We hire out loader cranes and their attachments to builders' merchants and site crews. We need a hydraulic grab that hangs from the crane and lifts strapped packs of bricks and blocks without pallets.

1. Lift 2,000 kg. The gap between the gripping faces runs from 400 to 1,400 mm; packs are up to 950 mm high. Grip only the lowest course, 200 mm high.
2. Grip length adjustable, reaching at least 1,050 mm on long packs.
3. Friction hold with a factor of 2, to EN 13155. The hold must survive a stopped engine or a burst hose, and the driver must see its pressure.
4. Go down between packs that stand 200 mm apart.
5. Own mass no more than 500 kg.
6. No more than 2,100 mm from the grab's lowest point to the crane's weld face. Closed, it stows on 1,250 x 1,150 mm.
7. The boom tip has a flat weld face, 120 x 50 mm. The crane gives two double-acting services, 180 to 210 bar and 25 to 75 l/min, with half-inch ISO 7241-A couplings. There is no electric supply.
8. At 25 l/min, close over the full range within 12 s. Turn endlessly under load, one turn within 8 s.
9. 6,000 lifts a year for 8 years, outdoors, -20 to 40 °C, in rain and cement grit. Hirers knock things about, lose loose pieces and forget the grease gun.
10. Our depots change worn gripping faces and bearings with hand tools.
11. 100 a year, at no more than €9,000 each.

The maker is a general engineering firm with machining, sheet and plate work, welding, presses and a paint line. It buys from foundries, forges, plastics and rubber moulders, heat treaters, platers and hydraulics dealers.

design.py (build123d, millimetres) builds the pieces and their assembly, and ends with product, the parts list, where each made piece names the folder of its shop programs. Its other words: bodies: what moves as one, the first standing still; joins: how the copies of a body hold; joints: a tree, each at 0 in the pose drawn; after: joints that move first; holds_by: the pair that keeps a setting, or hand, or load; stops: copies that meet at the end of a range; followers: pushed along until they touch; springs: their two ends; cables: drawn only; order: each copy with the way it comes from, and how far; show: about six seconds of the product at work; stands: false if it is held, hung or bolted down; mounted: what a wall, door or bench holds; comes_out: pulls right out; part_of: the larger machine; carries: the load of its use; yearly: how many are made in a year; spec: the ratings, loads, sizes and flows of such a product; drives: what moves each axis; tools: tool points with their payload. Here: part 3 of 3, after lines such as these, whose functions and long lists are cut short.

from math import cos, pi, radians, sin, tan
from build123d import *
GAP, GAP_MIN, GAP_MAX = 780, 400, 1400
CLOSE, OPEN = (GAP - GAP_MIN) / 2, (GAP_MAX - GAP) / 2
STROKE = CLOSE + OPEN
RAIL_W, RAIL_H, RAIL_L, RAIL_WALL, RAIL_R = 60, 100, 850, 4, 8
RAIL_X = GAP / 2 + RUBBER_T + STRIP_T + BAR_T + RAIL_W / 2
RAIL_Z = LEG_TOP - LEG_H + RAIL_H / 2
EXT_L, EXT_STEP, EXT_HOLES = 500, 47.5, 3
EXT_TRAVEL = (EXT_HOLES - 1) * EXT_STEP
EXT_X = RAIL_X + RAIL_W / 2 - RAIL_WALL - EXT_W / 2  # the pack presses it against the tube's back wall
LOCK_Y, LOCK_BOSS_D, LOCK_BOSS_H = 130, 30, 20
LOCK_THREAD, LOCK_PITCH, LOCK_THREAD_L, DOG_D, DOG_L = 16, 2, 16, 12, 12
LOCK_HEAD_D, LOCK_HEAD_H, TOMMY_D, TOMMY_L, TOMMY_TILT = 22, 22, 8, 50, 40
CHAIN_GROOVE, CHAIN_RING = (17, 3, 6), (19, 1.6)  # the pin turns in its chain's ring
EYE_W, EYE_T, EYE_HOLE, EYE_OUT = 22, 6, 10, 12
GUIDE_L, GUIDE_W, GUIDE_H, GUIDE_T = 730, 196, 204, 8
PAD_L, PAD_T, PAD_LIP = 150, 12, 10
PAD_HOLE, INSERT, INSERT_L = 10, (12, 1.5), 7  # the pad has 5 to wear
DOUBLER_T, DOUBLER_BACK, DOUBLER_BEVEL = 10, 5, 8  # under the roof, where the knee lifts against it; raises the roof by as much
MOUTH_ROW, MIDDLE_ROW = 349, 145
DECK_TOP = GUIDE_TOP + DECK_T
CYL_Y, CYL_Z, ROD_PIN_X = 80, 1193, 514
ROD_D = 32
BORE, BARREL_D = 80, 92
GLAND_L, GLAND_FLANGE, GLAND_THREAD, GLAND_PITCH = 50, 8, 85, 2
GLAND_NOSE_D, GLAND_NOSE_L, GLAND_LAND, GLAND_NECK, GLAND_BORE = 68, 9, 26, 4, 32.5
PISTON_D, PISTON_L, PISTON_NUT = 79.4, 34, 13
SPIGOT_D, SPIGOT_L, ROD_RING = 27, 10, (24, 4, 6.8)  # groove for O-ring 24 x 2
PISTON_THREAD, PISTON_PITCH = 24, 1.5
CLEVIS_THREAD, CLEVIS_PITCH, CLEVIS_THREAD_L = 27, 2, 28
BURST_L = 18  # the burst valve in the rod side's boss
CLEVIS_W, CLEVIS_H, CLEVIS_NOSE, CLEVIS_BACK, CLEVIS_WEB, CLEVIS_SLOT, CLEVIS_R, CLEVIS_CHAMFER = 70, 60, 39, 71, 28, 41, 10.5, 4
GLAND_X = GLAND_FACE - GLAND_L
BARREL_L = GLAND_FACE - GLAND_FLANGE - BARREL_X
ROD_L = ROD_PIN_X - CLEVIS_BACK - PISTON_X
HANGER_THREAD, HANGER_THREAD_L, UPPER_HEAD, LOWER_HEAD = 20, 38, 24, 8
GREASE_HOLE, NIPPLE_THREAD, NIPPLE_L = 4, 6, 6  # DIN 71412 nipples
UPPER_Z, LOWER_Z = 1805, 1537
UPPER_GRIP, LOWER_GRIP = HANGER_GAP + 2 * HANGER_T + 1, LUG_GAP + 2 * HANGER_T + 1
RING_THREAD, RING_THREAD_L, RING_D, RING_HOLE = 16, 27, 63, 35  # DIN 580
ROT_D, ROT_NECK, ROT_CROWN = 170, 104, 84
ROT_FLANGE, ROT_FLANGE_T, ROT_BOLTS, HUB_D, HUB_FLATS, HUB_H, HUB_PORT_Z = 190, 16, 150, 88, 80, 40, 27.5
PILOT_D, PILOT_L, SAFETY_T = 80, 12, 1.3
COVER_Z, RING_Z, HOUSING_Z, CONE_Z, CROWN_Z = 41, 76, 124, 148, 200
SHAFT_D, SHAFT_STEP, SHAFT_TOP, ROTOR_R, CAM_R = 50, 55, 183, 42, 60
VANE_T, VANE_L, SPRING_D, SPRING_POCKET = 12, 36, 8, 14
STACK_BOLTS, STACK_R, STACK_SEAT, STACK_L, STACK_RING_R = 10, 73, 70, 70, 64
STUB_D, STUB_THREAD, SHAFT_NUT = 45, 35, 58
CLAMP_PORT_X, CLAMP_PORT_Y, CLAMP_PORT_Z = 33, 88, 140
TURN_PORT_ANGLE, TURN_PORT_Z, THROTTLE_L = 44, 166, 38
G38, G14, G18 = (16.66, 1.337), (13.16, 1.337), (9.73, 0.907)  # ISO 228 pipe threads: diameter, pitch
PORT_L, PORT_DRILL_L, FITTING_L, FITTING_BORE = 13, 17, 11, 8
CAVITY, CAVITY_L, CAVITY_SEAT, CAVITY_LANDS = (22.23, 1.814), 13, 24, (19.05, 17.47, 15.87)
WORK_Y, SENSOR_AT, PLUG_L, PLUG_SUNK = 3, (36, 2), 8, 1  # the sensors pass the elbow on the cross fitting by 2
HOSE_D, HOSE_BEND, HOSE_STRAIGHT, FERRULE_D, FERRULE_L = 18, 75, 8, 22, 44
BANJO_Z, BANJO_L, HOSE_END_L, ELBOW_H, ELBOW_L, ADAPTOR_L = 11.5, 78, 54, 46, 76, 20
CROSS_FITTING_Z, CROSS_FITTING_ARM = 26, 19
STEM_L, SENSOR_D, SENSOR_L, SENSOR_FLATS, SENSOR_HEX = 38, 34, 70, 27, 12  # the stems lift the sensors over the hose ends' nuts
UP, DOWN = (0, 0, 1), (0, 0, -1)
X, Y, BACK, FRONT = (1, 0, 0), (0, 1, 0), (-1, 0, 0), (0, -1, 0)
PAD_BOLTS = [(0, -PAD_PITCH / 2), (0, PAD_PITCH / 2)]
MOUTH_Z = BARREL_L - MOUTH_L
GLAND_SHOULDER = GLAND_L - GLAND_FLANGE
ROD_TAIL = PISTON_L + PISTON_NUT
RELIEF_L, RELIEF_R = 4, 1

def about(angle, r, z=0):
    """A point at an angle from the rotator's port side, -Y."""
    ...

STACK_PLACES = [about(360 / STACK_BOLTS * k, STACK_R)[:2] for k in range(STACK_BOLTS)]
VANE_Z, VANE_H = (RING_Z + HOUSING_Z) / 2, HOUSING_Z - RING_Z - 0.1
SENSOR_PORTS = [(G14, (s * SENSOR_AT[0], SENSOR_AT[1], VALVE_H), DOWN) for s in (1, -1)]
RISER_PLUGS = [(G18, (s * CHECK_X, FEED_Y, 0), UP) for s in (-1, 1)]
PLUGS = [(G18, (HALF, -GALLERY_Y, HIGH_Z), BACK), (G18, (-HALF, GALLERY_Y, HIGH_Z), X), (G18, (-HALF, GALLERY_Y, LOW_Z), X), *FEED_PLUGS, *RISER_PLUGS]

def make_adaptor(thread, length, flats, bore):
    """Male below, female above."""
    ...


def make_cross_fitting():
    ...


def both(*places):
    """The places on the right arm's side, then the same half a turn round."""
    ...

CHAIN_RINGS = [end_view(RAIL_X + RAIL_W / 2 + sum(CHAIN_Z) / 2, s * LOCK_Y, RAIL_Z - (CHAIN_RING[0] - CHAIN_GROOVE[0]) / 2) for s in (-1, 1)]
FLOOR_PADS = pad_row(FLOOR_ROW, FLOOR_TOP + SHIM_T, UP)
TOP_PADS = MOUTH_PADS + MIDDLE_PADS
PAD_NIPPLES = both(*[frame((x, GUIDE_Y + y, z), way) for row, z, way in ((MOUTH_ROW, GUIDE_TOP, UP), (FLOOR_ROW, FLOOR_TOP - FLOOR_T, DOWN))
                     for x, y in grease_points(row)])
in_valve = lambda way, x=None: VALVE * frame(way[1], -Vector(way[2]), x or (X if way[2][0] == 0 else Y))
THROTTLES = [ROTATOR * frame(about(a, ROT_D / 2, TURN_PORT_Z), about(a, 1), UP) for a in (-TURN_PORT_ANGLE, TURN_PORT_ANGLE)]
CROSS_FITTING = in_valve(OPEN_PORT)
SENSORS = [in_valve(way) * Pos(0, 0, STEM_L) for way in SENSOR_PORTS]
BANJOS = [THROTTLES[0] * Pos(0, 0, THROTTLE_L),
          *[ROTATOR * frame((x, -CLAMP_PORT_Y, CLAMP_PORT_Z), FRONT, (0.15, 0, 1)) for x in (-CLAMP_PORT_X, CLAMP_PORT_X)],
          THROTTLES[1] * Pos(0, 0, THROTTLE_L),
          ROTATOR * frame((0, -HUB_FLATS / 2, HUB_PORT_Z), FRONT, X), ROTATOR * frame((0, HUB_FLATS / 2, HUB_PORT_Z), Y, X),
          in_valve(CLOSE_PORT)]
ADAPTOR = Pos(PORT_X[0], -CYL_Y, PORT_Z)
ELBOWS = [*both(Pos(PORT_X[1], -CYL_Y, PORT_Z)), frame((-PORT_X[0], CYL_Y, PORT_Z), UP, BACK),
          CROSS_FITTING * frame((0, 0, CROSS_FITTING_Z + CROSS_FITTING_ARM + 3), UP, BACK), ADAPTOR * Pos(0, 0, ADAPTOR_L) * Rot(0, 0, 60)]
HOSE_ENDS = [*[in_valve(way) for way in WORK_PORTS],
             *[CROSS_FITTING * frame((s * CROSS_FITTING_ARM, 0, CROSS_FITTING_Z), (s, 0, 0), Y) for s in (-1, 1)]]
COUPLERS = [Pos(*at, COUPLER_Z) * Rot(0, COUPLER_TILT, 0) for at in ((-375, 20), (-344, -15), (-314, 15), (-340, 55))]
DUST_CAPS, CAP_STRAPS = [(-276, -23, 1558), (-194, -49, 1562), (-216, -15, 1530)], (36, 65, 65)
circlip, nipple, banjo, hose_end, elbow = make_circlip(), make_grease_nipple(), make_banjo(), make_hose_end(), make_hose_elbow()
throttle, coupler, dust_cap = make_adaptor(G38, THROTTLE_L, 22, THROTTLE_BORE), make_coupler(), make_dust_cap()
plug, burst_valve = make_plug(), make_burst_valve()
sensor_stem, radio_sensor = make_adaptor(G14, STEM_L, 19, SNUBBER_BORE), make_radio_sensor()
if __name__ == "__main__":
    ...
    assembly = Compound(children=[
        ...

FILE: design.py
        *[in_valve(way) * Pos(0, 0, -PLUG_SUNK if way in RISER_PLUGS else 0) * plug for way in PLUGS],  # Gallery plug
        CROSS_FITTING * make_cross_fitting(),  # Cross fitting-1
        *[in_valve(way) * sensor_stem for way in SENSOR_PORTS],  # Sensor stem
        *[place * radio_sensor for place in SENSORS],  # Radio sensor
        ADAPTOR * make_adaptor(G38, ADAPTOR_L, 22, FITTING_BORE),  # Port adaptor-1
        *[place * throttle for place in THROTTLES],  # Throttle
        *[place * banjo for place in BANJOS],  # Banjo
        *[place * elbow for place in ELBOWS],  # Hose elbow
        *[place * hose_end for place in HOSE_ENDS],  # Hose end
        *[place * coupler for place in COUPLERS],  # Coupler
        *[Pos(*at) * dust_cap for at in DUST_CAPS[:2]],  # Red dust cap
        Pos(*DUST_CAPS[2]) * dust_cap,  # Black dust cap-1
    ])


# ======== Product

def named(piece, *numbers):
    return [f"{piece}-{n}" for n in numbers]


def share(piece, count, k):
    """The k-th lot of count copies."""
    return named(piece, *range(k * count + 1, (k + 1) * count + 1))


def made(material, finish, *names, **more):
    return {name: {"folder": name.lower().replace(" ", "_"), "material": material, "finish": finish, **more} for name in names}


def thread(male, size, start, end):
    point = lambda p: [0, 0, p] if isinstance(p, (int, float)) else list(p)
    return {"male": male, "d": size[0], "pitch": size[1], "from": point(start), "to": point(end)}


def port(size, at, along):
    return thread(False, size, at, tuple(Vector(at) + Vector(along) * PORT_L))


def bought(name, finish, grams=None, material="steel", threads=(), **more):
    return {"bought": name, "finish": finish, "material": material, **({"grams": grams} if grams else {}), **({"threads": list(threads)} if threads else {}), **more}


S355, ALLOY = "structural steel S355", "alloy steel 42CrMo4"
GREY, ORANGE, BLACK, ZINC = "#566873 paint", "#f2581a paint", "#17171a paint", "zinc steel"
ROTATOR_UNIT = "hydraulic vane rotator 4.5 t, endless, 920 N m at 210 bar"
WORK_BAR, OPEN_BAR, PEAK_BAR, LEAST_FLOW = 180, 100, 210, 25  # flow in l/min
STUD = [thread(True, G38, 0, -FITTING_L)]
CARTRIDGE = [thread(True, CAVITY, 0, 2 - CAVITY_L)]

pieces = {
    **made(S355, GREY, "Outer flange", "Inner flange", "Side plate", "Knee plate", "Knee rib", "Sole", "Cross member", "Rod bracket", "Rail tube",
           "Face bar", "Lock boss", "Chain eye", "Clevis", "Keeper"),
    **made(S355, BLACK, "Rail extension", "Extension cap", "Tail shim", "End shoe", "Boom eye", "Boom boss", "Hanger cheek", "Hanger lug", "Pin stop",
           "Long strip", "Short strip"),
    **made("rubber NR", "black rubber", "Long rubber", "Short rubber"),
    **made(S355, ORANGE, "Guide channel", "Roof doubler", "Guide wall", "Guide divider", "Guide floor", "Stop block", "Cross web", "Inner cheek", "Outer cheek",
           "End plate", "Deck", "Cylinder base", "Port boss"),
    **made(S355, ORANGE, "Barrel", threads=[thread(False, (GLAND_THREAD, GLAND_PITCH), MOUTH_Z, BARREL_L)]),
    **made("ductile iron", "blackened steel", "Gland", threads=[thread(True, (GLAND_THREAD, GLAND_PITCH), GLAND_LAND, GLAND_SHOULDER - GLAND_NECK)]),
    **made("steel C45", "steel", "Piston", threads=[thread(False, (PISTON_THREAD, PISTON_PITCH), 0, PISTON_L - SPIGOT_L - 0.5)]),
    **made(ALLOY, "chrome", "Piston rod", threads=[thread(True, (PISTON_THREAD, PISTON_PITCH), -ROD_TAIL, -SPIGOT_L - RELIEF_L),
                                                  thread(True, (CLEVIS_THREAD, CLEVIS_PITCH), ROD_L + RELIEF_L, ROD_L + CLEVIS_THREAD_L)]),
    **made(ALLOY, ZINC, "Upper pin", threads=[thread(True, (HANGER_THREAD, 2.5), UPPER_GRIP + RELIEF_L, UPPER_GRIP + HANGER_THREAD_L)]),
    **made(ALLOY, ZINC, "Lower pin", threads=[thread(True, (HANGER_THREAD, 2.5), LOWER_GRIP + RELIEF_L, LOWER_GRIP + HANGER_THREAD_L)]),
    **made(ALLOY, ZINC, "Rod pin", "Base pin"),

    **made("steel C45", ZINC, "Lock pin", threads=[thread(True, (LOCK_THREAD, LOCK_PITCH), 0, LOCK_THREAD_L)]),
    **made("case-hardening steel 16MnCr5", "steel", "Pivot bush"),
    # The pads are of the green, oil-filled cast polyamide; the beams' faces that run on them are dressed, left bare and greased daily
    **made("PA6", "#2f7d3b plastic", "Wear pad", threads=[thread(False, INSERT, (x, y, 0), (x, y, PAD_T)) for x, y in PAD_BOLTS]),
    **made("aluminium 5052-H32", "aluminium", "Pad shim", "Rating plate"),
    **made("aluminium 6061-T6", "aluminium", "Pad packer"),
    **made("aluminium 7075-T6", BLACK, "Valve block"),

    "Rotator housing": bought(ROTATOR_UNIT, BLACK, 10800, "ductile iron",
                              [*[port(G38, (x, -CLAMP_PORT_Y, CLAMP_PORT_Z), Y) for x in (-CLAMP_PORT_X, CLAMP_PORT_X)],
                               *[port(G38, about(a, ROT_D / 2, TURN_PORT_Z), about(a, -1)) for a in (-TURN_PORT_ANGLE, TURN_PORT_ANGLE)],
                               *[thread(False, (10, 1.5), (x, y, HOUSING_Z), (x, y, STACK_SEAT + STACK_L + 2)) for x, y in STACK_PLACES]]),
    "Rotator shaft": bought(ROTATOR_UNIT, "steel", 3500, threads=[thread(True, (STUB_THREAD, 1.5), -PILOT_L, 1)]),
    "Shaft nut": bought(ROTATOR_UNIT, "steel", 160, threads=[thread(False, (STUB_THREAD, 1.5), 1 - PILOT_L, 0)]),
    "Stack bolt": bought(ROTATOR_UNIT, "blackened steel", 55, threads=[thread(True, (10, 1.5), 0, -STACK_L)]),
    "Cam ring": bought(ROTATOR_UNIT, BLACK, 4600),
    "Rotator cover": bought(ROTATOR_UNIT, BLACK, 2900, "ductile iron"),
    "Rotator flange": bought(ROTATOR_UNIT, BLACK, 4900, threads=[port(G38, (0, s * HUB_FLATS / 2, HUB_PORT_Z), (0, -s, 0)) for s in (-1, 1)]),
    **{name: bought(ROTATOR_UNIT, "steel", grams) for name, grams in (
        ("Vane", 150), ("Vane spring", 6), ("Thrust washer", 85), ("Thrust balls", 55), ("Duct plug", 3))},
    **{name: bought(ROTATOR_UNIT, "bronze", grams, "phosphor bronze") for name, grams in (("Top bush", 65), ("Lower bush", 40))},
    **{name: bought(ROTATOR_UNIT, "black rubber", grams, "rubber NBR")
       for name, grams in (("Stack seal", 2), ("Swivel seal", 1), ("Hub seal", 1))},
    "Shaft seal": bought(ROTATOR_UNIT, "#d9902a plastic", 2, "TPU"),

    "Gland O-ring": bought("ORING 75x3", "black rubber", material="rubber NBR"),
    "Back-up ring": bought("back-up ring 75.2 x 80 x 1.4, endless, polyurethane 55 Shore D", "#d9902a plastic", 1, "TPU"),
    "Rod O-ring": bought("ORING 24x2", "black rubber", material="rubber NBR"),  # 90 Shore A, as it has no back-up ring
    "Rod seal": bought("rod seal 32 x 40 x 6, polyurethane U-ring", "#d9902a plastic", 3, "TPU"),
    "Wiper": bought("rod wiper seal 32 x 40 x 4, polyurethane", "#1c6a55 plastic", 3, "TPU"),
    "Piston seal": bought("piston seal 80 x 69 x 4.2, polyurethane", "#d9902a plastic", 5, "TPU"),
    "Guide ring": bought("split guide ring 32 x 35 x 9.7", "#2a8fc4 plastic", 2, "acetal (POM)", flexible=True),
    "Wear band": bought("split wear ring 77 x 80 x 9.7", "#2a8fc4 plastic", 4, "acetal (POM)", flexible=True),

    "Pilot check": bought("pilot-operated check valve cartridge 7/8-14 UNF, 4:1, 350 bar, 40 l/min", ZINC, 120, threads=CARTRIDGE),
    **{name: bought(f"adjustable relief valve cartridge 7/8-14 UNF, set to {bar} bar, 75 l/min", ZINC, 140, threads=CARTRIDGE)
       for name, bar in (("Relief valve", WORK_BAR), ("Opening relief", OPEN_BAR))},
    "Flow divider": bought("flow divider and combiner cartridge 7/8-14 UNF, 50:50, 75 l/min", ZINC, 150, threads=CARTRIDGE),
    "Gallery plug": bought("socket plug DIN 906 R1/8", ZINC, 4, threads=[thread(True, G18, 0, -PLUG_L)]),
    "Burst valve": bought("hose burst valve insert G3/8, 350 bar, shuts at 50 l/min", ZINC, 20, threads=[thread(True, G38, 0, BURST_L)]),
    "Cross fitting": bought("hydraulic cross fitting G3/8 with swivel stud", ZINC, 210, threads=[
        *STUD, port(G38, (0, 0, CROSS_FITTING_Z + CROSS_FITTING_ARM + 3), DOWN),
        *[port(G38, (s * CROSS_FITTING_ARM, 0, CROSS_FITTING_Z), (-s, 0, 0)) for s in (-1, 1)]]),
    "Sensor stem": bought("pressure snubber G1/4 x 38", ZINC, 85, threads=[thread(True, G14, 0, -FITTING_L), port(G14, (0, 0, STEM_L), DOWN)]),
    # One display for the driver's stand comes with each pair
    "Radio sensor": bought("radio pressure sensor 400 bar, G1/4, battery-fed", "stainless steel", 150, "stainless steel 304", [thread(True, G14, 0, -FITTING_L)]),
    "Port adaptor": bought("hydraulic adaptor G3/8 x 20 with bonded seal", ZINC, 55, threads=[*STUD, port(G38, (0, 0, ADAPTOR_L), DOWN)]),
    "Throttle": bought("hydraulic throttle adaptor G3/8, orifice 0.8, with bonded seal", ZINC, 120, threads=[*STUD, port(G38, (0, 0, THROTTLE_L), DOWN)]),
    "Banjo": bought("banjo hose fitting G3/8 with bolt and bonded seals", ZINC, 190, threads=STUD),
    "Hose elbow": bought("90 degree swivel hose fitting with G3/8 adaptor", ZINC, 210, threads=STUD),
    "Hose end": bought("straight swivel hose fitting G3/8 with bonded seal", ZINC, 120, threads=STUD),
    "Coupler": bought("hose coupler plug ISO 7241-A 1/2", ZINC, 220),
    "Red dust cap": bought("coupler dust cap 1/2, red", "#b3262c plastic", 18, "PVC"),
    "Black dust cap": bought("coupler dust cap 1/2, black", "black plastic", 18, "PVC"),

    "Ring handle": bought("eye bolt DIN 580 M16", ZINC, 280, threads=[thread(True, (RING_THREAD, 2), 0, -RING_THREAD_L)]),
    "Grease nipple": bought("grease nipple DIN 71412 M6", ZINC, 4, threads=[thread(True, (NIPPLE_THREAD, 1), 0, -NIPPLE_L)]),
    "Pad insert": bought("threaded insert M8, outside M12 x 1.5, 7 long", ZINC, threads=[thread(True, INSERT, 0, INSERT_L), thread(False, (8, 1.25), 0, INSERT_L)]),
    **{name: bought(f"serrated flange bolt DIN 6921 M8 x {length}", ZINC, threads=[thread(True, (8, 1.25), 0, -length)])
       for name, length in (("Top pad bolt", 25), ("Floor pad bolt", 20))},
    "Safety washer": bought("serrated safety washer 17 x 24 x 1.3", ZINC, material="spring steel"),
    "Circlip": bought("circlip DIN 471 30 x 1.5", "blackened steel", 3, "spring steel", flexible=True),
    "Cross pin": bought("spring pin ISO 8752 4 x 32", "blackened steel", 2, "spring steel"),
    "Chain ring": bought("split ring 19 x 1.6", ZINC, 1, "spring steel"),
    "Piston nut": bought("thin nut ISO 8675 M24 x 1.5", ZINC, threads=[thread(False, (PISTON_THREAD, PISTON_PITCH), 0, 12)]),
    "Keeper screw": {"bought": "ISO10642 M8x20", "finish": GREY},
    **{name: {"bought": size, "finish": ZINC} for name, size in (
        ("Pin nut", "ISO7040 M20"), ("Pin washer", "ISO7089 M20"), ("Flange bolt", "ISO4762 M16x35"), ("Plate screw", "ISO7380 M4x10"),
        ("Set screw", "ISO4026 M8x16"), ("Rubber screw", "ISO7380 M8x12"), ("Stop screw", "ISO7380 M8x25"), ("Valve screw", "ISO4762 M8x80"))},
    "Tommy bar": bought("grooved pin ISO 8745 8 x 50", ZINC),  # its ridges, 8.3 across, are drawn as a plain oversize
}
pieces["Clevis"]["threads"] = [thread(False, (CLEVIS_THREAD, CLEVIS_PITCH), (-CLEVIS_BACK, 0, 0), (CLEVIS_WEB - CLEVIS_BACK, 0, 0))]
pieces["Lock boss"]["threads"] = [thread(False, (LOCK_THREAD, LOCK_PITCH), 0, LOCK_BOSS_H)]

ARM_COPIES = {"Outer flange": 2, "Inner flange": 2, "Side plate": 4, "Knee plate": 4, "Knee rib": 2, "Sole": 2, "Keeper": 2, "Keeper screw": 4, "Cross member": 1,
              "Rod bracket": 1, "Rail tube": 1, "Face bar": 1, "Lock boss": 2, "Chain eye": 1, "Long strip": 2, "Long rubber": 2, "Piston rod": 1,
              "Rod O-ring": 1, "Piston": 1, "Wear band": 1, "Piston seal": 1, "Piston nut": 1, "Clevis": 1, "Set screw": 1, "Rod pin": 1, "Stop screw": 2}
RAIL_END_COPIES = {"Rail extension": 1, "Extension cap": 1, "Tail shim": 1, "End shoe": 1, "Short strip": 1, "Short rubber": 1}
HEAD_COPIES = {"Guide channel": 2, "Guide divider": 2, "Guide floor": 2, "Stop block": 4, "Cross web": 2, "Inner cheek": 2, "Outer cheek": 2, "End plate": 2,
               "Deck": 1, "Wear pad": 24, "Pad shim": 16, "Pad insert": 48, "Top pad bolt": 32, "Floor pad bolt": 16, "Rating plate": 1, "Plate screw": 2,
               "Roof doubler": 4, "Guide wall": 2, "Pad packer": 8, "Barrel": 2, "Cylinder base": 2, "Burst valve": 2, "Safety washer": 4,
               "Port boss": 4, "Gland": 2, "Gland O-ring": 2, "Back-up ring": 2, "Guide ring": 2, "Rod seal": 2, "Wiper": 2, "Base pin": 2, "Flange bolt": 4,
               "Valve block": 1, "Valve screw": 2, "Pilot check": 2, "Relief valve": 1, "Opening relief": 1, "Flow divider": 1, "Gallery plug": len(PLUGS),
               "Cross fitting": 1, "Sensor stem": 2, "Radio sensor": 2, "Port adaptor": 1,
               "Hose elbow": 5, "Hose end": 4}
lots = lambda counts, k=0: [copy for piece, count in counts.items() for copy in share(piece, count, k)]
ROTOR = ["Rotator shaft-1", "Rotator flange-1", "Shaft nut-1", "Vane spring-1", "Thrust washer-2", *lots({"Swivel seal": 3, "Hub seal": 3, "Duct plug": 2})]
STATOR = ["Rotator housing-1", "Cam ring-1", "Rotator cover-1", *share("Stack bolt", STACK_BOLTS, 0), "Stack seal-1", "Stack seal-2", "Thrust washer-1",
          "Thrust balls-1", "Shaft seal-1", "Lower bush-1", "Top bush-1"]
ARMS = ("right arm", "left arm")
RAIL_ENDS = [(2 * k + n, k, side) for k in (0, 1) for n, side in ((1, -1), (2, 1))]  # number, arm, and side along Y on the right arm
bodies = {
    "boom": ["Boom eye-1", "Boom boss-1", "Pivot bush-1", "Pivot bush-2", "Grease nipple-1", *lots({"Coupler": 4, "Red dust cap": 2, "Black dust cap": 1})],
    "hanger": [*lots({"Hanger cheek": 2, "Hanger lug": 2, "Pin stop": 2, "Pin washer": 2, "Pin nut": 2, "Cross pin": 2}),
               "Upper pin-1", "Lower pin-1", "Ring handle-1", "Grease nipple-2"],
    "rotator": [*STATOR, "Pivot bush-3", "Pivot bush-4", "Throttle-1", "Throttle-2", *share("Banjo", 4, 0)],
    "head": [*lots(HEAD_COPIES), *ROTOR, *named("Banjo", 5, 6, 7), *named("Circlip", 2, 3, 5, 6), *named("Grease nipple", *range(5, 13))],
    **{arm: [*lots(ARM_COPIES, k), *share("Rubber screw", 8, k)[:4], *share("Pivot bush", 2, k + 2), f"Circlip-{3 * k + 1}", f"Grease nipple-{k + 3}"]
       for k, arm in enumerate(ARMS)},
    **{f"rail end {m}": [*lots(RAIL_END_COPIES, m - 1), *share("Rubber screw", 2, 2 * k + m + 1)] for m, k, side in RAIL_ENDS},
    **{f"lock {m}": [f"Lock pin-{m}", f"Tommy bar-{m}", f"Chain ring-{m}"] for m, k, side in RAIL_ENDS},
    "vane 1": ["Vane-1"],
    "vane 2": ["Vane-2"],
}

# All welds are MAG. The side plates have fillets of 3 throat all round; along the knee plates the groove is filled flush, which
# joins flange, side plate and knee plate through 8 of metal. The dividers' tabs and the tail shims are plug-welded; the rest are fillets.
# A knee rib is welded to its flange first, in a bevel 15 deep from each side, ground flush; its tips are welded across and ground to a slope.
# The side plates' slots are filled and dressed before the knee plates go on. The ribs' bevels are cut by hand and not drawn
# A barrel is threaded and honed with its bosses on; its base follows, with a V seam through the wall, backed by the spigot.
# The threads of the welded bosses and bars are chased after welding.
# A piston is drawn to 300 N m against its rod's shoulder, and then locked by its nut.
# The glands, the rotator's shaft nut, pad inserts, set screws, and the keepers', rubbers', stops', valve's and plate's screws go in with threadlocker, which is not listed
joins = [[cheek, lug, "weld"] for cheek in share("Hanger cheek", 2, 0) for lug in share("Hanger lug", 2, 0)]
joins += [["Boom boss-1", "Boom eye-1", "weld"], ["Pin stop-1", "Hanger cheek-1", "weld"], ["Pin stop-2", "Hanger lug-1", "weld"],
          ["Cross pin-1", "Upper pin-1", "press"], ["Cross pin-2", "Lower pin-1", "press"]]
joins += [[f"Pivot bush-{n + 1}", seat, "press"]
          for n, seat in enumerate(2 * ["Boom boss-1"] + 2 * ["Rotator housing-1"] + 2 * ["Rod bracket-1"] + 2 * ["Rod bracket-2"])]
joins += [["Shaft seal-1", "Rotator cover-1", "press"], ["Lower bush-1", "Rotator cover-1", "press"], ["Top bush-1", "Rotator housing-1", "press"],
          *[[plug, "Rotator shaft-1", "press"] for plug in share("Duct plug", 2, 0)]]
for n in range(1, 5):
    k = (n + 1) // 2
    for m in (2 * n - 1, 2 * n):
        joins += [[f"Side plate-{m}", f"{other}-{n}", "weld"] for other in ("Outer flange", "Inner flange", "Knee rib", "Sole")]
        joins += [[f"Side plate-{m}", f"Knee plate-{m}", "weld"], [f"Side plate-{m}", f"Rail tube-{k}", "weld"]]
    joins += [[f"{a}-{n}", f"{b}-{n}", "weld"] for a, b in (("Outer flange", "Inner flange"), ("Knee rib", "Inner flange"),
                                                          ("Rail extension", "Extension cap"), ("Rail extension", "End shoe"), ("Rail extension", "Tail shim"))]
    joins += [[f"{a}-{n}", f"{b}-{k}", "weld"] for a, b in (("Inner flange", "Rail tube"), ("Lock boss", "Rail tube"),
                                                          ("Stop block", "Guide divider" if n % 2 else "Guide channel"), ("Port boss", "Barrel"),
                                                          *[("Roof doubler", other) for other in ("Guide channel", "Guide wall", "Guide divider")])]
    joins += [[f"{size} rubber-{n}", f"{size} strip-{n}", "overmould"] for size in ("Long", "Short")]
    joins += [[f"Tommy bar-{n}", f"Lock pin-{n}", "press"], [f"Chain ring-{n}", f"Lock pin-{n}", "linked"]]
for k in (1, 2):
    joins += [[f"{a}-{k}", f"{b}-{k}", "weld"] for a, b in (("Rod bracket", "Cross member"), ("Face bar", "Rail tube"), ("Chain eye", "Rail tube"),
                                                          ("Guide divider", "Guide channel"), ("Guide floor", "Guide channel"), ("Guide floor", "Guide divider"),
                                                          ("Guide wall", "Guide channel"), ("Guide wall", "Guide floor"),
                                                          ("Inner cheek", "End plate"), ("Outer cheek", "End plate"), ("Cylinder base", "Barrel"))]
    joins += [[f"Cross member-{k}", f"Knee plate-{m}", "weld"] for m in (4 * k - 2, 4 * k - 1)]
    joins += [[f"Cross web-{k}", other, "weld"] for other in lots({"Guide wall": 2, "Inner cheek": 2, "Outer cheek": 2})]
    joins += [["Deck-1", f"{other}-{k}", "weld"] for other in ("Guide channel", "Cross web", "Inner cheek", "Outer cheek")]


def put(copies, way=None, travel=60, **more):
    return {"put": [copies] if isinstance(copies, str) else list(copies), **({"from": list(way), "travel": travel} if way else {}), **more}


def group(name, *steps):
    return {"group": name, "steps": list(steps)}


def turned(way, k):
    """A direction on the right arm's side, for side k."""
    return tuple(v * (-1 if k and i < 2 else 1) for i, v in enumerate(way))


def leg_group(n):
    k = (n - 1) // 2
    return group(f"leg {n}", put(f"Outer flange-{n}"), put(f"Inner flange-{n}", turned(FRONT, k), 100), put(f"Knee rib-{n}", turned(Y, k), 100),
                 put(f"Side plate-{2 * n}", turned(Y, k)), put(f"Side plate-{2 * n - 1}", turned(FRONT, k)), put(f"Sole-{n}", turned(BACK, k), 100),
                 put(f"Knee plate-{2 * n - 1}", turned(FRONT, k)), put(f"Knee plate-{2 * n}", turned(Y, k)))


def arm_steps(k):
    n, t = k + 1, lambda way: turned(way, k)
    ends, rubbers = (2 * k + 1, 2 * k + 2), [(size, m) for size in ("Long", "Short") for m in (2 * k + 1, 2 * k + 2)]
    return [
        *[leg_group(m) for m in ends],
        *[group(f"rail end {m}", put(f"Rail extension-{m}"), put(f"Extension cap-{m}", t(way)), put([f"End shoe-{m}", f"Tail shim-{m}"], t(BACK)))
          for m, way in zip(ends, (FRONT, Y))],
        *[group(f"lock {m}", put(f"Lock pin-{m}"), put(f"Tommy bar-{m}", t((0, -cos(radians(TOMMY_TILT)), sin(radians(TOMMY_TILT))))),
                put(f"Chain ring-{m}", in_place="opened")) for m in ends],
        *[group(f"{size} insert {m}", put(f"{size} strip-{m}"), put(f"{size} rubber-{m}", t(BACK))) for size, m in rubbers],
        group(ARMS[k], put(f"Rail tube-{n}"), put(f"Face bar-{n}", t(BACK)), put([*share("Lock boss", 2, k), f"Chain eye-{n}"], t(X)),
              put([f"@leg {ends[0]}"], t(FRONT), 150), put(f"Cross member-{n}", t(Y)), put([f"@leg {ends[1]}"], t(Y), 250), put(f"Rod bracket-{n}", UP, 100),
              put(f"Pivot bush-{2 * k + 5}", t(FRONT)), put(f"Pivot bush-{2 * k + 6}", t(Y)),
              *[put([f"@rail end {m}"], t(way), EXT_L) for m, way in zip(ends, (FRONT, Y))], *[put([f"@lock {m}"], t(X)) for m in ends],
              *[put([f"@{size} insert {m}"], t(BACK)) for size, m in rubbers], put(share("Rubber screw", 8, k) + share("Stop screw", 2, k), t(BACK)))]


def cylinder_steps(k):
    n, out, back = k + 1, turned(X, k), turned(BACK, k)
    return [
        group(f"gland {n}", put(f"Gland-{n}"), put(f"Guide ring-{n}", back), put(f"Rod seal-{n}", out), put(f"Wiper-{n}", out),
              put(f"Back-up ring-{n}", back), put(f"Gland O-ring-{n}", back)),
        group(f"piston {n}", put(f"Piston rod-{n}"), put(f"Rod O-ring-{n}", back), put(f"Piston-{n}", back), put(f"Piston nut-{n}", back),
              put(f"Piston seal-{n}", out, ROD_L + 60), put(f"Wear band-{n}", back)),
        group(f"cylinder {n}", put(f"Barrel-{n}"), put(share("Port boss", 2, k), UP), put(f"Cylinder base-{n}", back), put([f"@piston {n}"], out, 450),
              put([f"@gland {n}"], out, 300), put(f"Clevis-{n}", out), put(f"Set screw-{n}", DOWN), put(f"Burst valve-{n}", UP))]


def guide_groups(k):
    n = k + 1
    return [group(f"divider {n}", put(f"Guide divider-{n}"), put(f"Stop block-{2 * n - 1}", turned(FRONT, k))),
            group(f"guide {n}", put(f"Guide channel-{n}"), put([*share("Roof doubler", 2, k), f"Stop block-{2 * n}"], DOWN, 220),
                  put([f"@divider {n}"], DOWN, 200), put(f"Guide wall-{n}", turned(FRONT, k)), put(f"Guide floor-{n}", DOWN))]


def pad_steps():
    """Each pad takes its two inserts and slides in from the guide's end, a packer under the doubler; the bolts go in from outside."""
    groups, steps, pads = [], [], list(enumerate(both(*TOP_PADS, *FLOOR_PADS), 1))
    middle = [n for n, pad in pads if round(abs(pad.position.X)) == MIDDLE_ROW]
    shimmed = [n for n, pad in pads if round(abs(pad.position.X)) != MOUTH_ROW]
    for n, pad in sorted(pads, key=lambda item: abs(item[1].position.X)):
        back, out = tuple(-pad.z_axis.direction), list(pad.x_axis.direction * (GUIDE_L / 2 + PAD_L))
        behind = [put(f"{piece}-{among.index(n) + 1}", back) for piece, among in (("Pad shim", shimmed), ("Pad packer", middle)) if n in among]
        groups.append(group(f"pad {n}", put(f"Wear pad-{n}"), put(share("Pad insert", 2, n - 1), back), *behind))
        steps.append(put([f"@pad {n}"], path=[[0, 0, -DOUBLER_T - 1], out] if n in middle else [out]))
    return groups + steps + [put(share("Top pad bolt", 32, 0), UP), put(share("Floor pad bolt", 16, 0), DOWN)]


screwed_in = lambda piece, places, first=1: [put(f"{piece}-{n}", tuple(place.z_axis.direction), 25) for n, place in enumerate(places, first)]
order = [
    *guide_groups(0), *guide_groups(1),
    put(["@guide 1"]), put(share("Cross web", 2, 0), FRONT), put(["@guide 2"], FRONT),
    put(share("Inner cheek", 2, 0), UP, 200), put(share("Outer cheek", 2, 0), UP, 200), put("End plate-1", BACK), put("End plate-2", X), put("Deck-1", UP),
    *pad_steps(), *screwed_in("Grease nipple", PAD_NIPPLES, 5),
    *cylinder_steps(0), *cylinder_steps(1),
    *[step for k in (0, 1) for step in (put([f"@cylinder {k + 1}"], turned(X, k), 850), put(f"Base pin-{k + 1}", turned(FRONT, k), 130),
                                        put(f"Circlip-{3 * k + 2}", turned(Y, k), 15), put(f"Circlip-{3 * k + 3}", turned(FRONT, k), 15))],
    *arm_steps(0), *arm_steps(1),
    *[put([f"@{arm}"], turned(X, k), 1000) for k, arm in enumerate(ARMS)],
    *[step for k in (0, 1) for step in (put(share("Keeper", 2, k), turned(BACK, k)), put(share("Keeper screw", 4, k), turned(BACK, k)),
                                        put(f"Rod pin-{k + 1}", turned(Y, k), 90), put(f"Circlip-{3 * k + 1}", turned(FRONT, k), 15),
                                        put(f"Grease nipple-{k + 3}", turned(FRONT, k), 15))],
    put([*STATOR, *ROTOR, "Vane-1", "Vane-2"], UP), put("Pivot bush-3", FRONT), put("Pivot bush-4", Y),
    *screwed_in("Banjo", BANJOS[4:6], 5), put(share("Safety washer", 4, 0), UP, 300), put(share("Flange bolt", 4, 0), UP, 300),
    *screwed_in("Throttle", THROTTLES), *screwed_in("Banjo", BANJOS[:4]),
    group("valve", put("Valve block-1"), put(["Pilot check-1", "Pilot check-2", "Relief valve-1"], Y, 80), put("Opening relief-1", FRONT, 80),
          put("Flow divider-1", BACK, 100), *screwed_in("Gallery plug", [in_valve(way) for way in PLUGS])),
    put(["@valve"], UP), put(share("Valve screw", 2, 0), UP, 90), put("Rating plate-1", UP), put(share("Plate screw", 2, 0), UP),
    put(["Cross fitting-1", *share("Sensor stem", 2, 0), "Port adaptor-1", "Banjo-7"], UP), put(share("Radio sensor", 2, 0), UP),
    *screwed_in("Hose elbow", ELBOWS), *screwed_in("Hose end", HOSE_ENDS),
    group("link", put("Hanger cheek-1"), put(share("Hanger lug", 2, 0), BACK), put("Hanger cheek-2", BACK), put("Pin stop-1", X), put("Pin stop-2", FRONT)),
    put(["@link"], UP, 100), put("Lower pin-1", FRONT, 120), put("Pin washer-2", Y, 40), put("Pin nut-2", Y, 40), put("Cross pin-2", UP, 40),
    put("Grease nipple-2", FRONT),
    group("eye", put("Boom eye-1"), put("Boom boss-1", X, 120), put("Pivot bush-1", X), put("Pivot bush-2", BACK), put("Grease nipple-1", DOWN)),
    put(["@eye"], UP, 100), put("Upper pin-1", X, 240), put("Pin washer-1", BACK), put("Pin nut-1", BACK), put("Cross pin-1", DOWN, 40), put("Ring handle-1", X),
    put([*share("Coupler", 4, 0), "Red dust cap-1", "Red dust cap-2", "Black dust cap-1"], BACK),
]


def mouth(body, place, at, way, into=False):
    """Where a hose leaves a fitting, or enters it."""
    start, ahead = (place * Pos(at)).position, (place * Pos(Vector(at) + Vector(way))).position
    return [body, list(start), list((ahead - start) * (-1 if into else 1))]


banjo_mouth = lambda body, n, into=False: mouth(body, BANJOS[n - 1], (BANJO_L, 0, BANJO_Z), X, into)
elbow_mouth = lambda n, into=False: mouth("head", ELBOWS[n - 1], (ELBOW_L, 0, ELBOW_H), X, into)
end_mouth = lambda n, into=False: mouth("head", HOSE_ENDS[n - 1], (0, 0, HOSE_END_L), UP, into)


def cable(d, finish, start, points, end):
    """Through the points, each with its body, heading from the one before to the one after."""
    spots = [Vector(start[1]), *[Vector(p) for body, p in points], Vector(end[1])]
    heading = lambda a, b, c: list(((b - a).normalized() + (c - b).normalized()).normalized())
    return {"d": d, "finish": finish, "through": [start, *[[body, list(p), heading(*spots[i:i + 3])] for i, (body, p) in enumerate(points)], end]}


def hose(start, lead, corners, tail, end):
    """A hose on the head: it leaves and enters its fittings straight, and takes each corner in the widest arc that fits."""
    first, last = Vector(start[1]), Vector(end[1])
    spots = [first, first + Vector(start[2]) * lead, *map(Vector, corners), last - Vector(end[2]) * tail, last]
    runs = [b - a for a, b in zip(spots, spots[1:])]
    halves = [0, *[radians(a.get_angle(b)) / 2 for a, b in zip(runs, runs[1:])], 0]
    room = [(run.length - HOSE_STRAIGHT) / (tan(a) + tan(b)) for run, a, b in zip(runs, halves, halves[1:])]
    assert min(room) >= HOSE_BEND
    through = [start]
    for k, half in enumerate(halves[1:-1]):
        at, come, go, r = spots[k + 1], runs[k].normalized(), runs[k + 1].normalized(), min(room[k:k + 2])
        middle = at + (go - come).normalized() * r * (1 / cos(half) - 1)
        bend = [(at - come * r * tan(half), come), (middle, (come + go).normalized()), (at + go * r * tan(half), go)]
        through += [["head", list(point), list(way)] for point, way in bend]
    return {"d": HOSE_D, "finish": "black rubber", "through": [*through, end]}


loop = lambda n, near, far: cable(HOSE_D, "black rubber", banjo_mouth("rotator", n), [("rotator", p) for p in near] + [("boom", p) for p in far],
                                  mouth("boom", COUPLERS[n - 1], (0, 0, 0), DOWN, True))
LOOPS = [([(-102, -86, 1584), (-128, -62, 1612), (-164, -36, 1616)], [(-270, 12, 1558), (-326, 20, 1570), (-414, 2, 1680)]),
         ([(-44, -94, 1590), (-122, -74, 1642)], [(-272, -24, 1584), (-332, -14, 1602), (-386, -6, 1692)]),
         ([(28, -116, 1602), (-78, -102, 1676)], [(-204, -118, 1678), (-306, -44, 1666), (-336, 0, 1714)]),
         ([(54, -106, 1626), (-60, -72, 1660)], [(-206, -16, 1638), (-320, 40, 1634), (-362, 62, 1692)])]
CHAIN_EYE = (RAIL_X + RAIL_W / 2 + EYE_OUT + EYE_W / 2, 0, RAIL_Z)

# The crane gives two double-acting services at 180 to 210 bar and 25 to 75 l/min, each with its shock valves, but no electric supply: sensors and display run on batteries.
# The hose is SAE 100R19 3/8, compact two-wire, rated 280 bar, with a least bend radius of 65.
# Turning: couplers 1 and 4, banjos 1 and 4, throttles, vane chambers. At 90 bar each the throttles pass 2.8 l/min, 10 rpm. Trapped oil brakes it.
# Closing: coupler 2, banjo 2, swivel, banjo 5, banjo 7, relief and divider, the two pilot checks, hose ends 1 and 2, elbows 1 and 2,
# burst valves, rod sides.
# Opening: coupler 3, banjo 3, swivel, banjo 6, cross fitting, which feeds both cylinder bases, the checks' pilots and the opening relief.
# A radio sensor reads each locked rod side, for the display at the driver's stand.
# The crane's stop button dumps the pump, and the checks keep the grip; if a hose bursts, its burst valve does.
cables = [
    *[loop(n, *points) for n, points in enumerate(LOOPS, 1)],
    hose(banjo_mouth("head", 5), 90, [], 90, banjo_mouth("head", 7, True)),
    hose(banjo_mouth("head", 6), 125, [], 125, end_mouth(4, True)),
    hose(end_mouth(1), 400, [], 270, elbow_mouth(1, True)),
    hose(end_mouth(2), 20, [(-370, 260, 1325)], 85, elbow_mouth(2, True)),
    hose(elbow_mouth(4), 170, [], 110, elbow_mouth(5, True)),
    hose(end_mouth(3), 90, [(-225, -165, 1305), (115, -250, 1315), (140, 25, 1300)], 50, elbow_mouth(3, True)),
    # The dust caps dangle on straps, and the lock pins hang on chains, by rings that let them turn; straps and chains are drawn as cords
    *[cable(2, f"{colour} plastic", ["boom", [x, y, z], list(UP)], [], ["boom", [x, y, z + strap], list(UP)])
      for (x, y, z), strap, colour in zip(DUST_CAPS, CAP_STRAPS, ("red", "red", "black"))],
    *[cable(5, ZINC, [arm, list(turned(CHAIN_EYE, k)), list(turned((0.5, s, -1), k))], [(arm, turned((CHAIN_EYE[0] + 8, s * LOCK_Y * 0.6, 12), k))],
            [arm, list(turned(tuple((ring * Pos(0, -CHAIN_RING[0] / 2 - CHAIN_RING[1])).position), k)), list(UP)])
      for k, arm in enumerate(ARMS) for s, ring in zip((-1, 1), CHAIN_RINGS)],
]

# Newtons a rail: 2,000 kg at a friction of 0.6, with a factor of 2. The pads take their friction, 0.10 to 0.15 greased, off the cylinder's
# 76,000, most at a gap of 1,400, where they bear 300 apart: 33,000 to 41,000 is left there, and 40,000 to 48,000 up to a gap of 1,100.
GRIP = 33000
ROD_SIDE = pi / 4 * (BORE ** 2 - ROD_D ** 2)
CLAMP_SPEED = round(LEAST_FLOW / 2 * 1e6 / 60 / ROD_SIDE)
pull = lambda bar: round(bar / 10 * ROD_SIDE, -2)
torque = lambda bar: round(bar / 10 * (HOUSING_Z - RING_Z) * (CAM_R ** 2 - ROTOR_R ** 2) / 2000, -1)
SLIDES = ("right clamp", "left clamp")
UNLOCK = 360 * (DOG_L - RAIL_WALL + 1) / LOCK_PITCH  # degrees that draw a lock pin's point clear
under = lambda fitting: list((fitting * Pos(0, 0, -FITTING_L - 1)).position)
oil = lambda start, end, bore=5: {"of": "oil", "bar": PEAK_BAR, "in": start, "out": end, "bore": bore}
clamp = lambda travel: dict.fromkeys(SLIDES, travel)

product = {
    "name": "Hydraulic block grab for a loader crane, 2,000 kg",
    "yearly": 100,
    "pieces": pieces,
    "bodies": bodies,
    "joins": joins,
    "joints": [
        # Both hanger pins swing freely: the load keeps the grab plumb while the boom tilts.
        # They have no stops: the boom, which is not drawn, and the hoses end their swing
        {"name": "upper swing", "type": "hinge", "on": "boom", "moves": "hanger", "at": [0, 0, UPPER_Z], "axis": X, "range": [-90, 90], "holds_by": "load"},
        {"name": "lower swing", "type": "hinge", "on": "hanger", "moves": "rotator", "at": [0, 0, LOWER_Z], "axis": Y, "range": [-60, 60], "holds_by": "load"},
        {"name": "rotate", "type": "hinge", "on": "rotator", "moves": "head", "at": [0, 0, DECK_TOP + VANE_Z], "axis": UP},
        # The flow divider keeps the two arms in step, and they even out at each end of the stroke; they are listed as independent
        *[{"name": SLIDES[k], "type": "slide", "on": "head", "moves": arm, "at": turned((0, -CYL_Y, CYL_Z), k), "axis": turned(X, k), "range": [-CLOSE, OPEN]}
          for k, arm in enumerate(ARMS)],
        # Set by hand: the lock pin is backed out until its point is clear, and goes back into another of the three holes; it comes right out, on its chain
        *[{"name": f"lock {m}", "type": "screw", "on": ARMS[k], "moves": f"lock {m}", "at": turned((RAIL_X + RAIL_W / 2, side * LOCK_Y, RAIL_Z), k),
           "axis": turned(X, k), "pitch": LOCK_PITCH, "range": [0, 360 * LOCK_BOSS_H / LOCK_PITCH], "comes_out": True} for m, k, side in RAIL_ENDS],
        *[{"name": f"rail end {m}", "type": "slide", "on": ARMS[k], "moves": f"rail end {m}", "at": turned((EXT_X, side * RAIL_L / 2, RAIL_Z), k),
           "axis": turned((0, side, 0), k), "range": [0, EXT_TRAVEL], "after": {f"lock {m}": UNLOCK},
           "holds_by": [f"Lock pin-{m}", f"Rail extension-{m}"]} for m, k, side in RAIL_ENDS],
        *[{"name": f"vane {k + 1}", "type": "slide", "on": "head", "moves": f"vane {k + 1}", "at": turned((ROTOR_R, 0, DECK_TOP + VANE_Z), k), "axis": turned(X, k),
           "range": [ROTOR_R - CAM_R, 0]} for k in (0, 1)],
    ],
    "followers": [{"joint": f"vane {n}", "between": [f"Vane-{n}", "Cam ring-1"], "toward": 1} for n in (1, 2)],
    "springs": [{"copy": "Vane spring-1", "from": ["vane 2", [VANE_L - SPRING_POCKET - CAM_R, 0, DECK_TOP + VANE_Z]],
                 "to": ["vane 1", [CAM_R - VANE_L + SPRING_POCKET, 0, DECK_TOP + VANE_Z]]}],
    "stops": [{"joint": SLIDES[k], "at": at, "between": [f"{a}-{k + 1}", f"{b}-{k + 1}"]}
              for k in (0, 1) for at, a, b in ((OPEN, "Piston", "Gland"), (-CLOSE, "Piston rod", "Cylinder base"))]
    + [{"joint": f"rail end {m}", "at": at, "between": pair} for m, k, side in RAIL_ENDS
       for at, pair in ((0, [f"End shoe-{m}", f"Rail tube-{k + 1}"]), (EXT_TRAVEL, [f"Rail extension-{m}", f"Stop screw-{m}"]))],
    "drives": [
        {"joint": "rotate", "by": ["Cam ring-1", "Rotator shaft-1"], "rated": torque(WORK_BAR), "peak": torque(PEAK_BAR), "speed": 60},
        # The relief valve caps the pull, so there is no higher peak. The brake is the oil that the pilot check locks in
        *[{"joint": SLIDES[k], "by": [f"Barrel-{k + 1}", f"Piston-{k + 1}"], "rated": pull(WORK_BAR), "peak": pull(WORK_BAR), "speed": CLAMP_SPEED, "brake": True}
          for k in (0, 1)],
    ],
    "tools": [{"on": f"Face bar-{k + 1}", "at": turned((GAP / 2, 0, RAIL_Z), k), "payload_kg": 1000} for k in (0, 1)],
    "cables": cables,
    "order": order,
    "show": [
        {"move": clamp(OPEN), "seconds": 1.2},
        {"move": {"rotate": 90}, "seconds": 1.2},
        {"move": clamp(-CLOSE), "seconds": 1.6},
        {"move": {"upper swing": 4, "lower swing": -4, "rotate": 200}, "seconds": 1.2},
        {"move": {"upper swing": 0, "lower swing": 0, "rotate": 360}, "seconds": 1.4},
        {"move": clamp(0), "seconds": 0.8},
    ],
    "carries": [{"on": share("Face bar", 2, 0), "newtons": 19620}],
    "stands": False,
    "part_of": "loader crane",
    "mounted": ["Boom eye-1", *share("Coupler", 4, 0)],  # welded to the boom's tip, and plugged into its sockets
    "spec": {
        "grams": 400000,
        "size": [None, None, 1875],
        "mates": [["Rotator housing-1", "G3/8"], ["Valve block-1", "G3/8"], ["Valve block-1", "G1/4"], ["Deck-1", "M16"]],
        "loads": [*[{"joint": slide, "newtons": GRIP} for slide in SLIDES],
                  *[{"in": copy, "bar": PEAK_BAR} for copy in ("Barrel-1", "Barrel-2", "Valve block-1")]],
        "work": [{"drive": slide, "by": "fluid", "out": slide, "travel": STROKE, "newtons": GRIP, "rated": pull(WORK_BAR)} for slide in SLIDES],
        "flows": [oil(under(BANJOS[1]), under(BANJOS[4]), 4), *[oil(under(BANJOS[6]), under(end)) for end in HOSE_ENDS[:2]],
                  oil(under(ELBOWS[0]), [GLAND_X - BORE / 2, -CYL_Y, CYL_Z + (BORE + ROD_D) / 4])],
    },
}
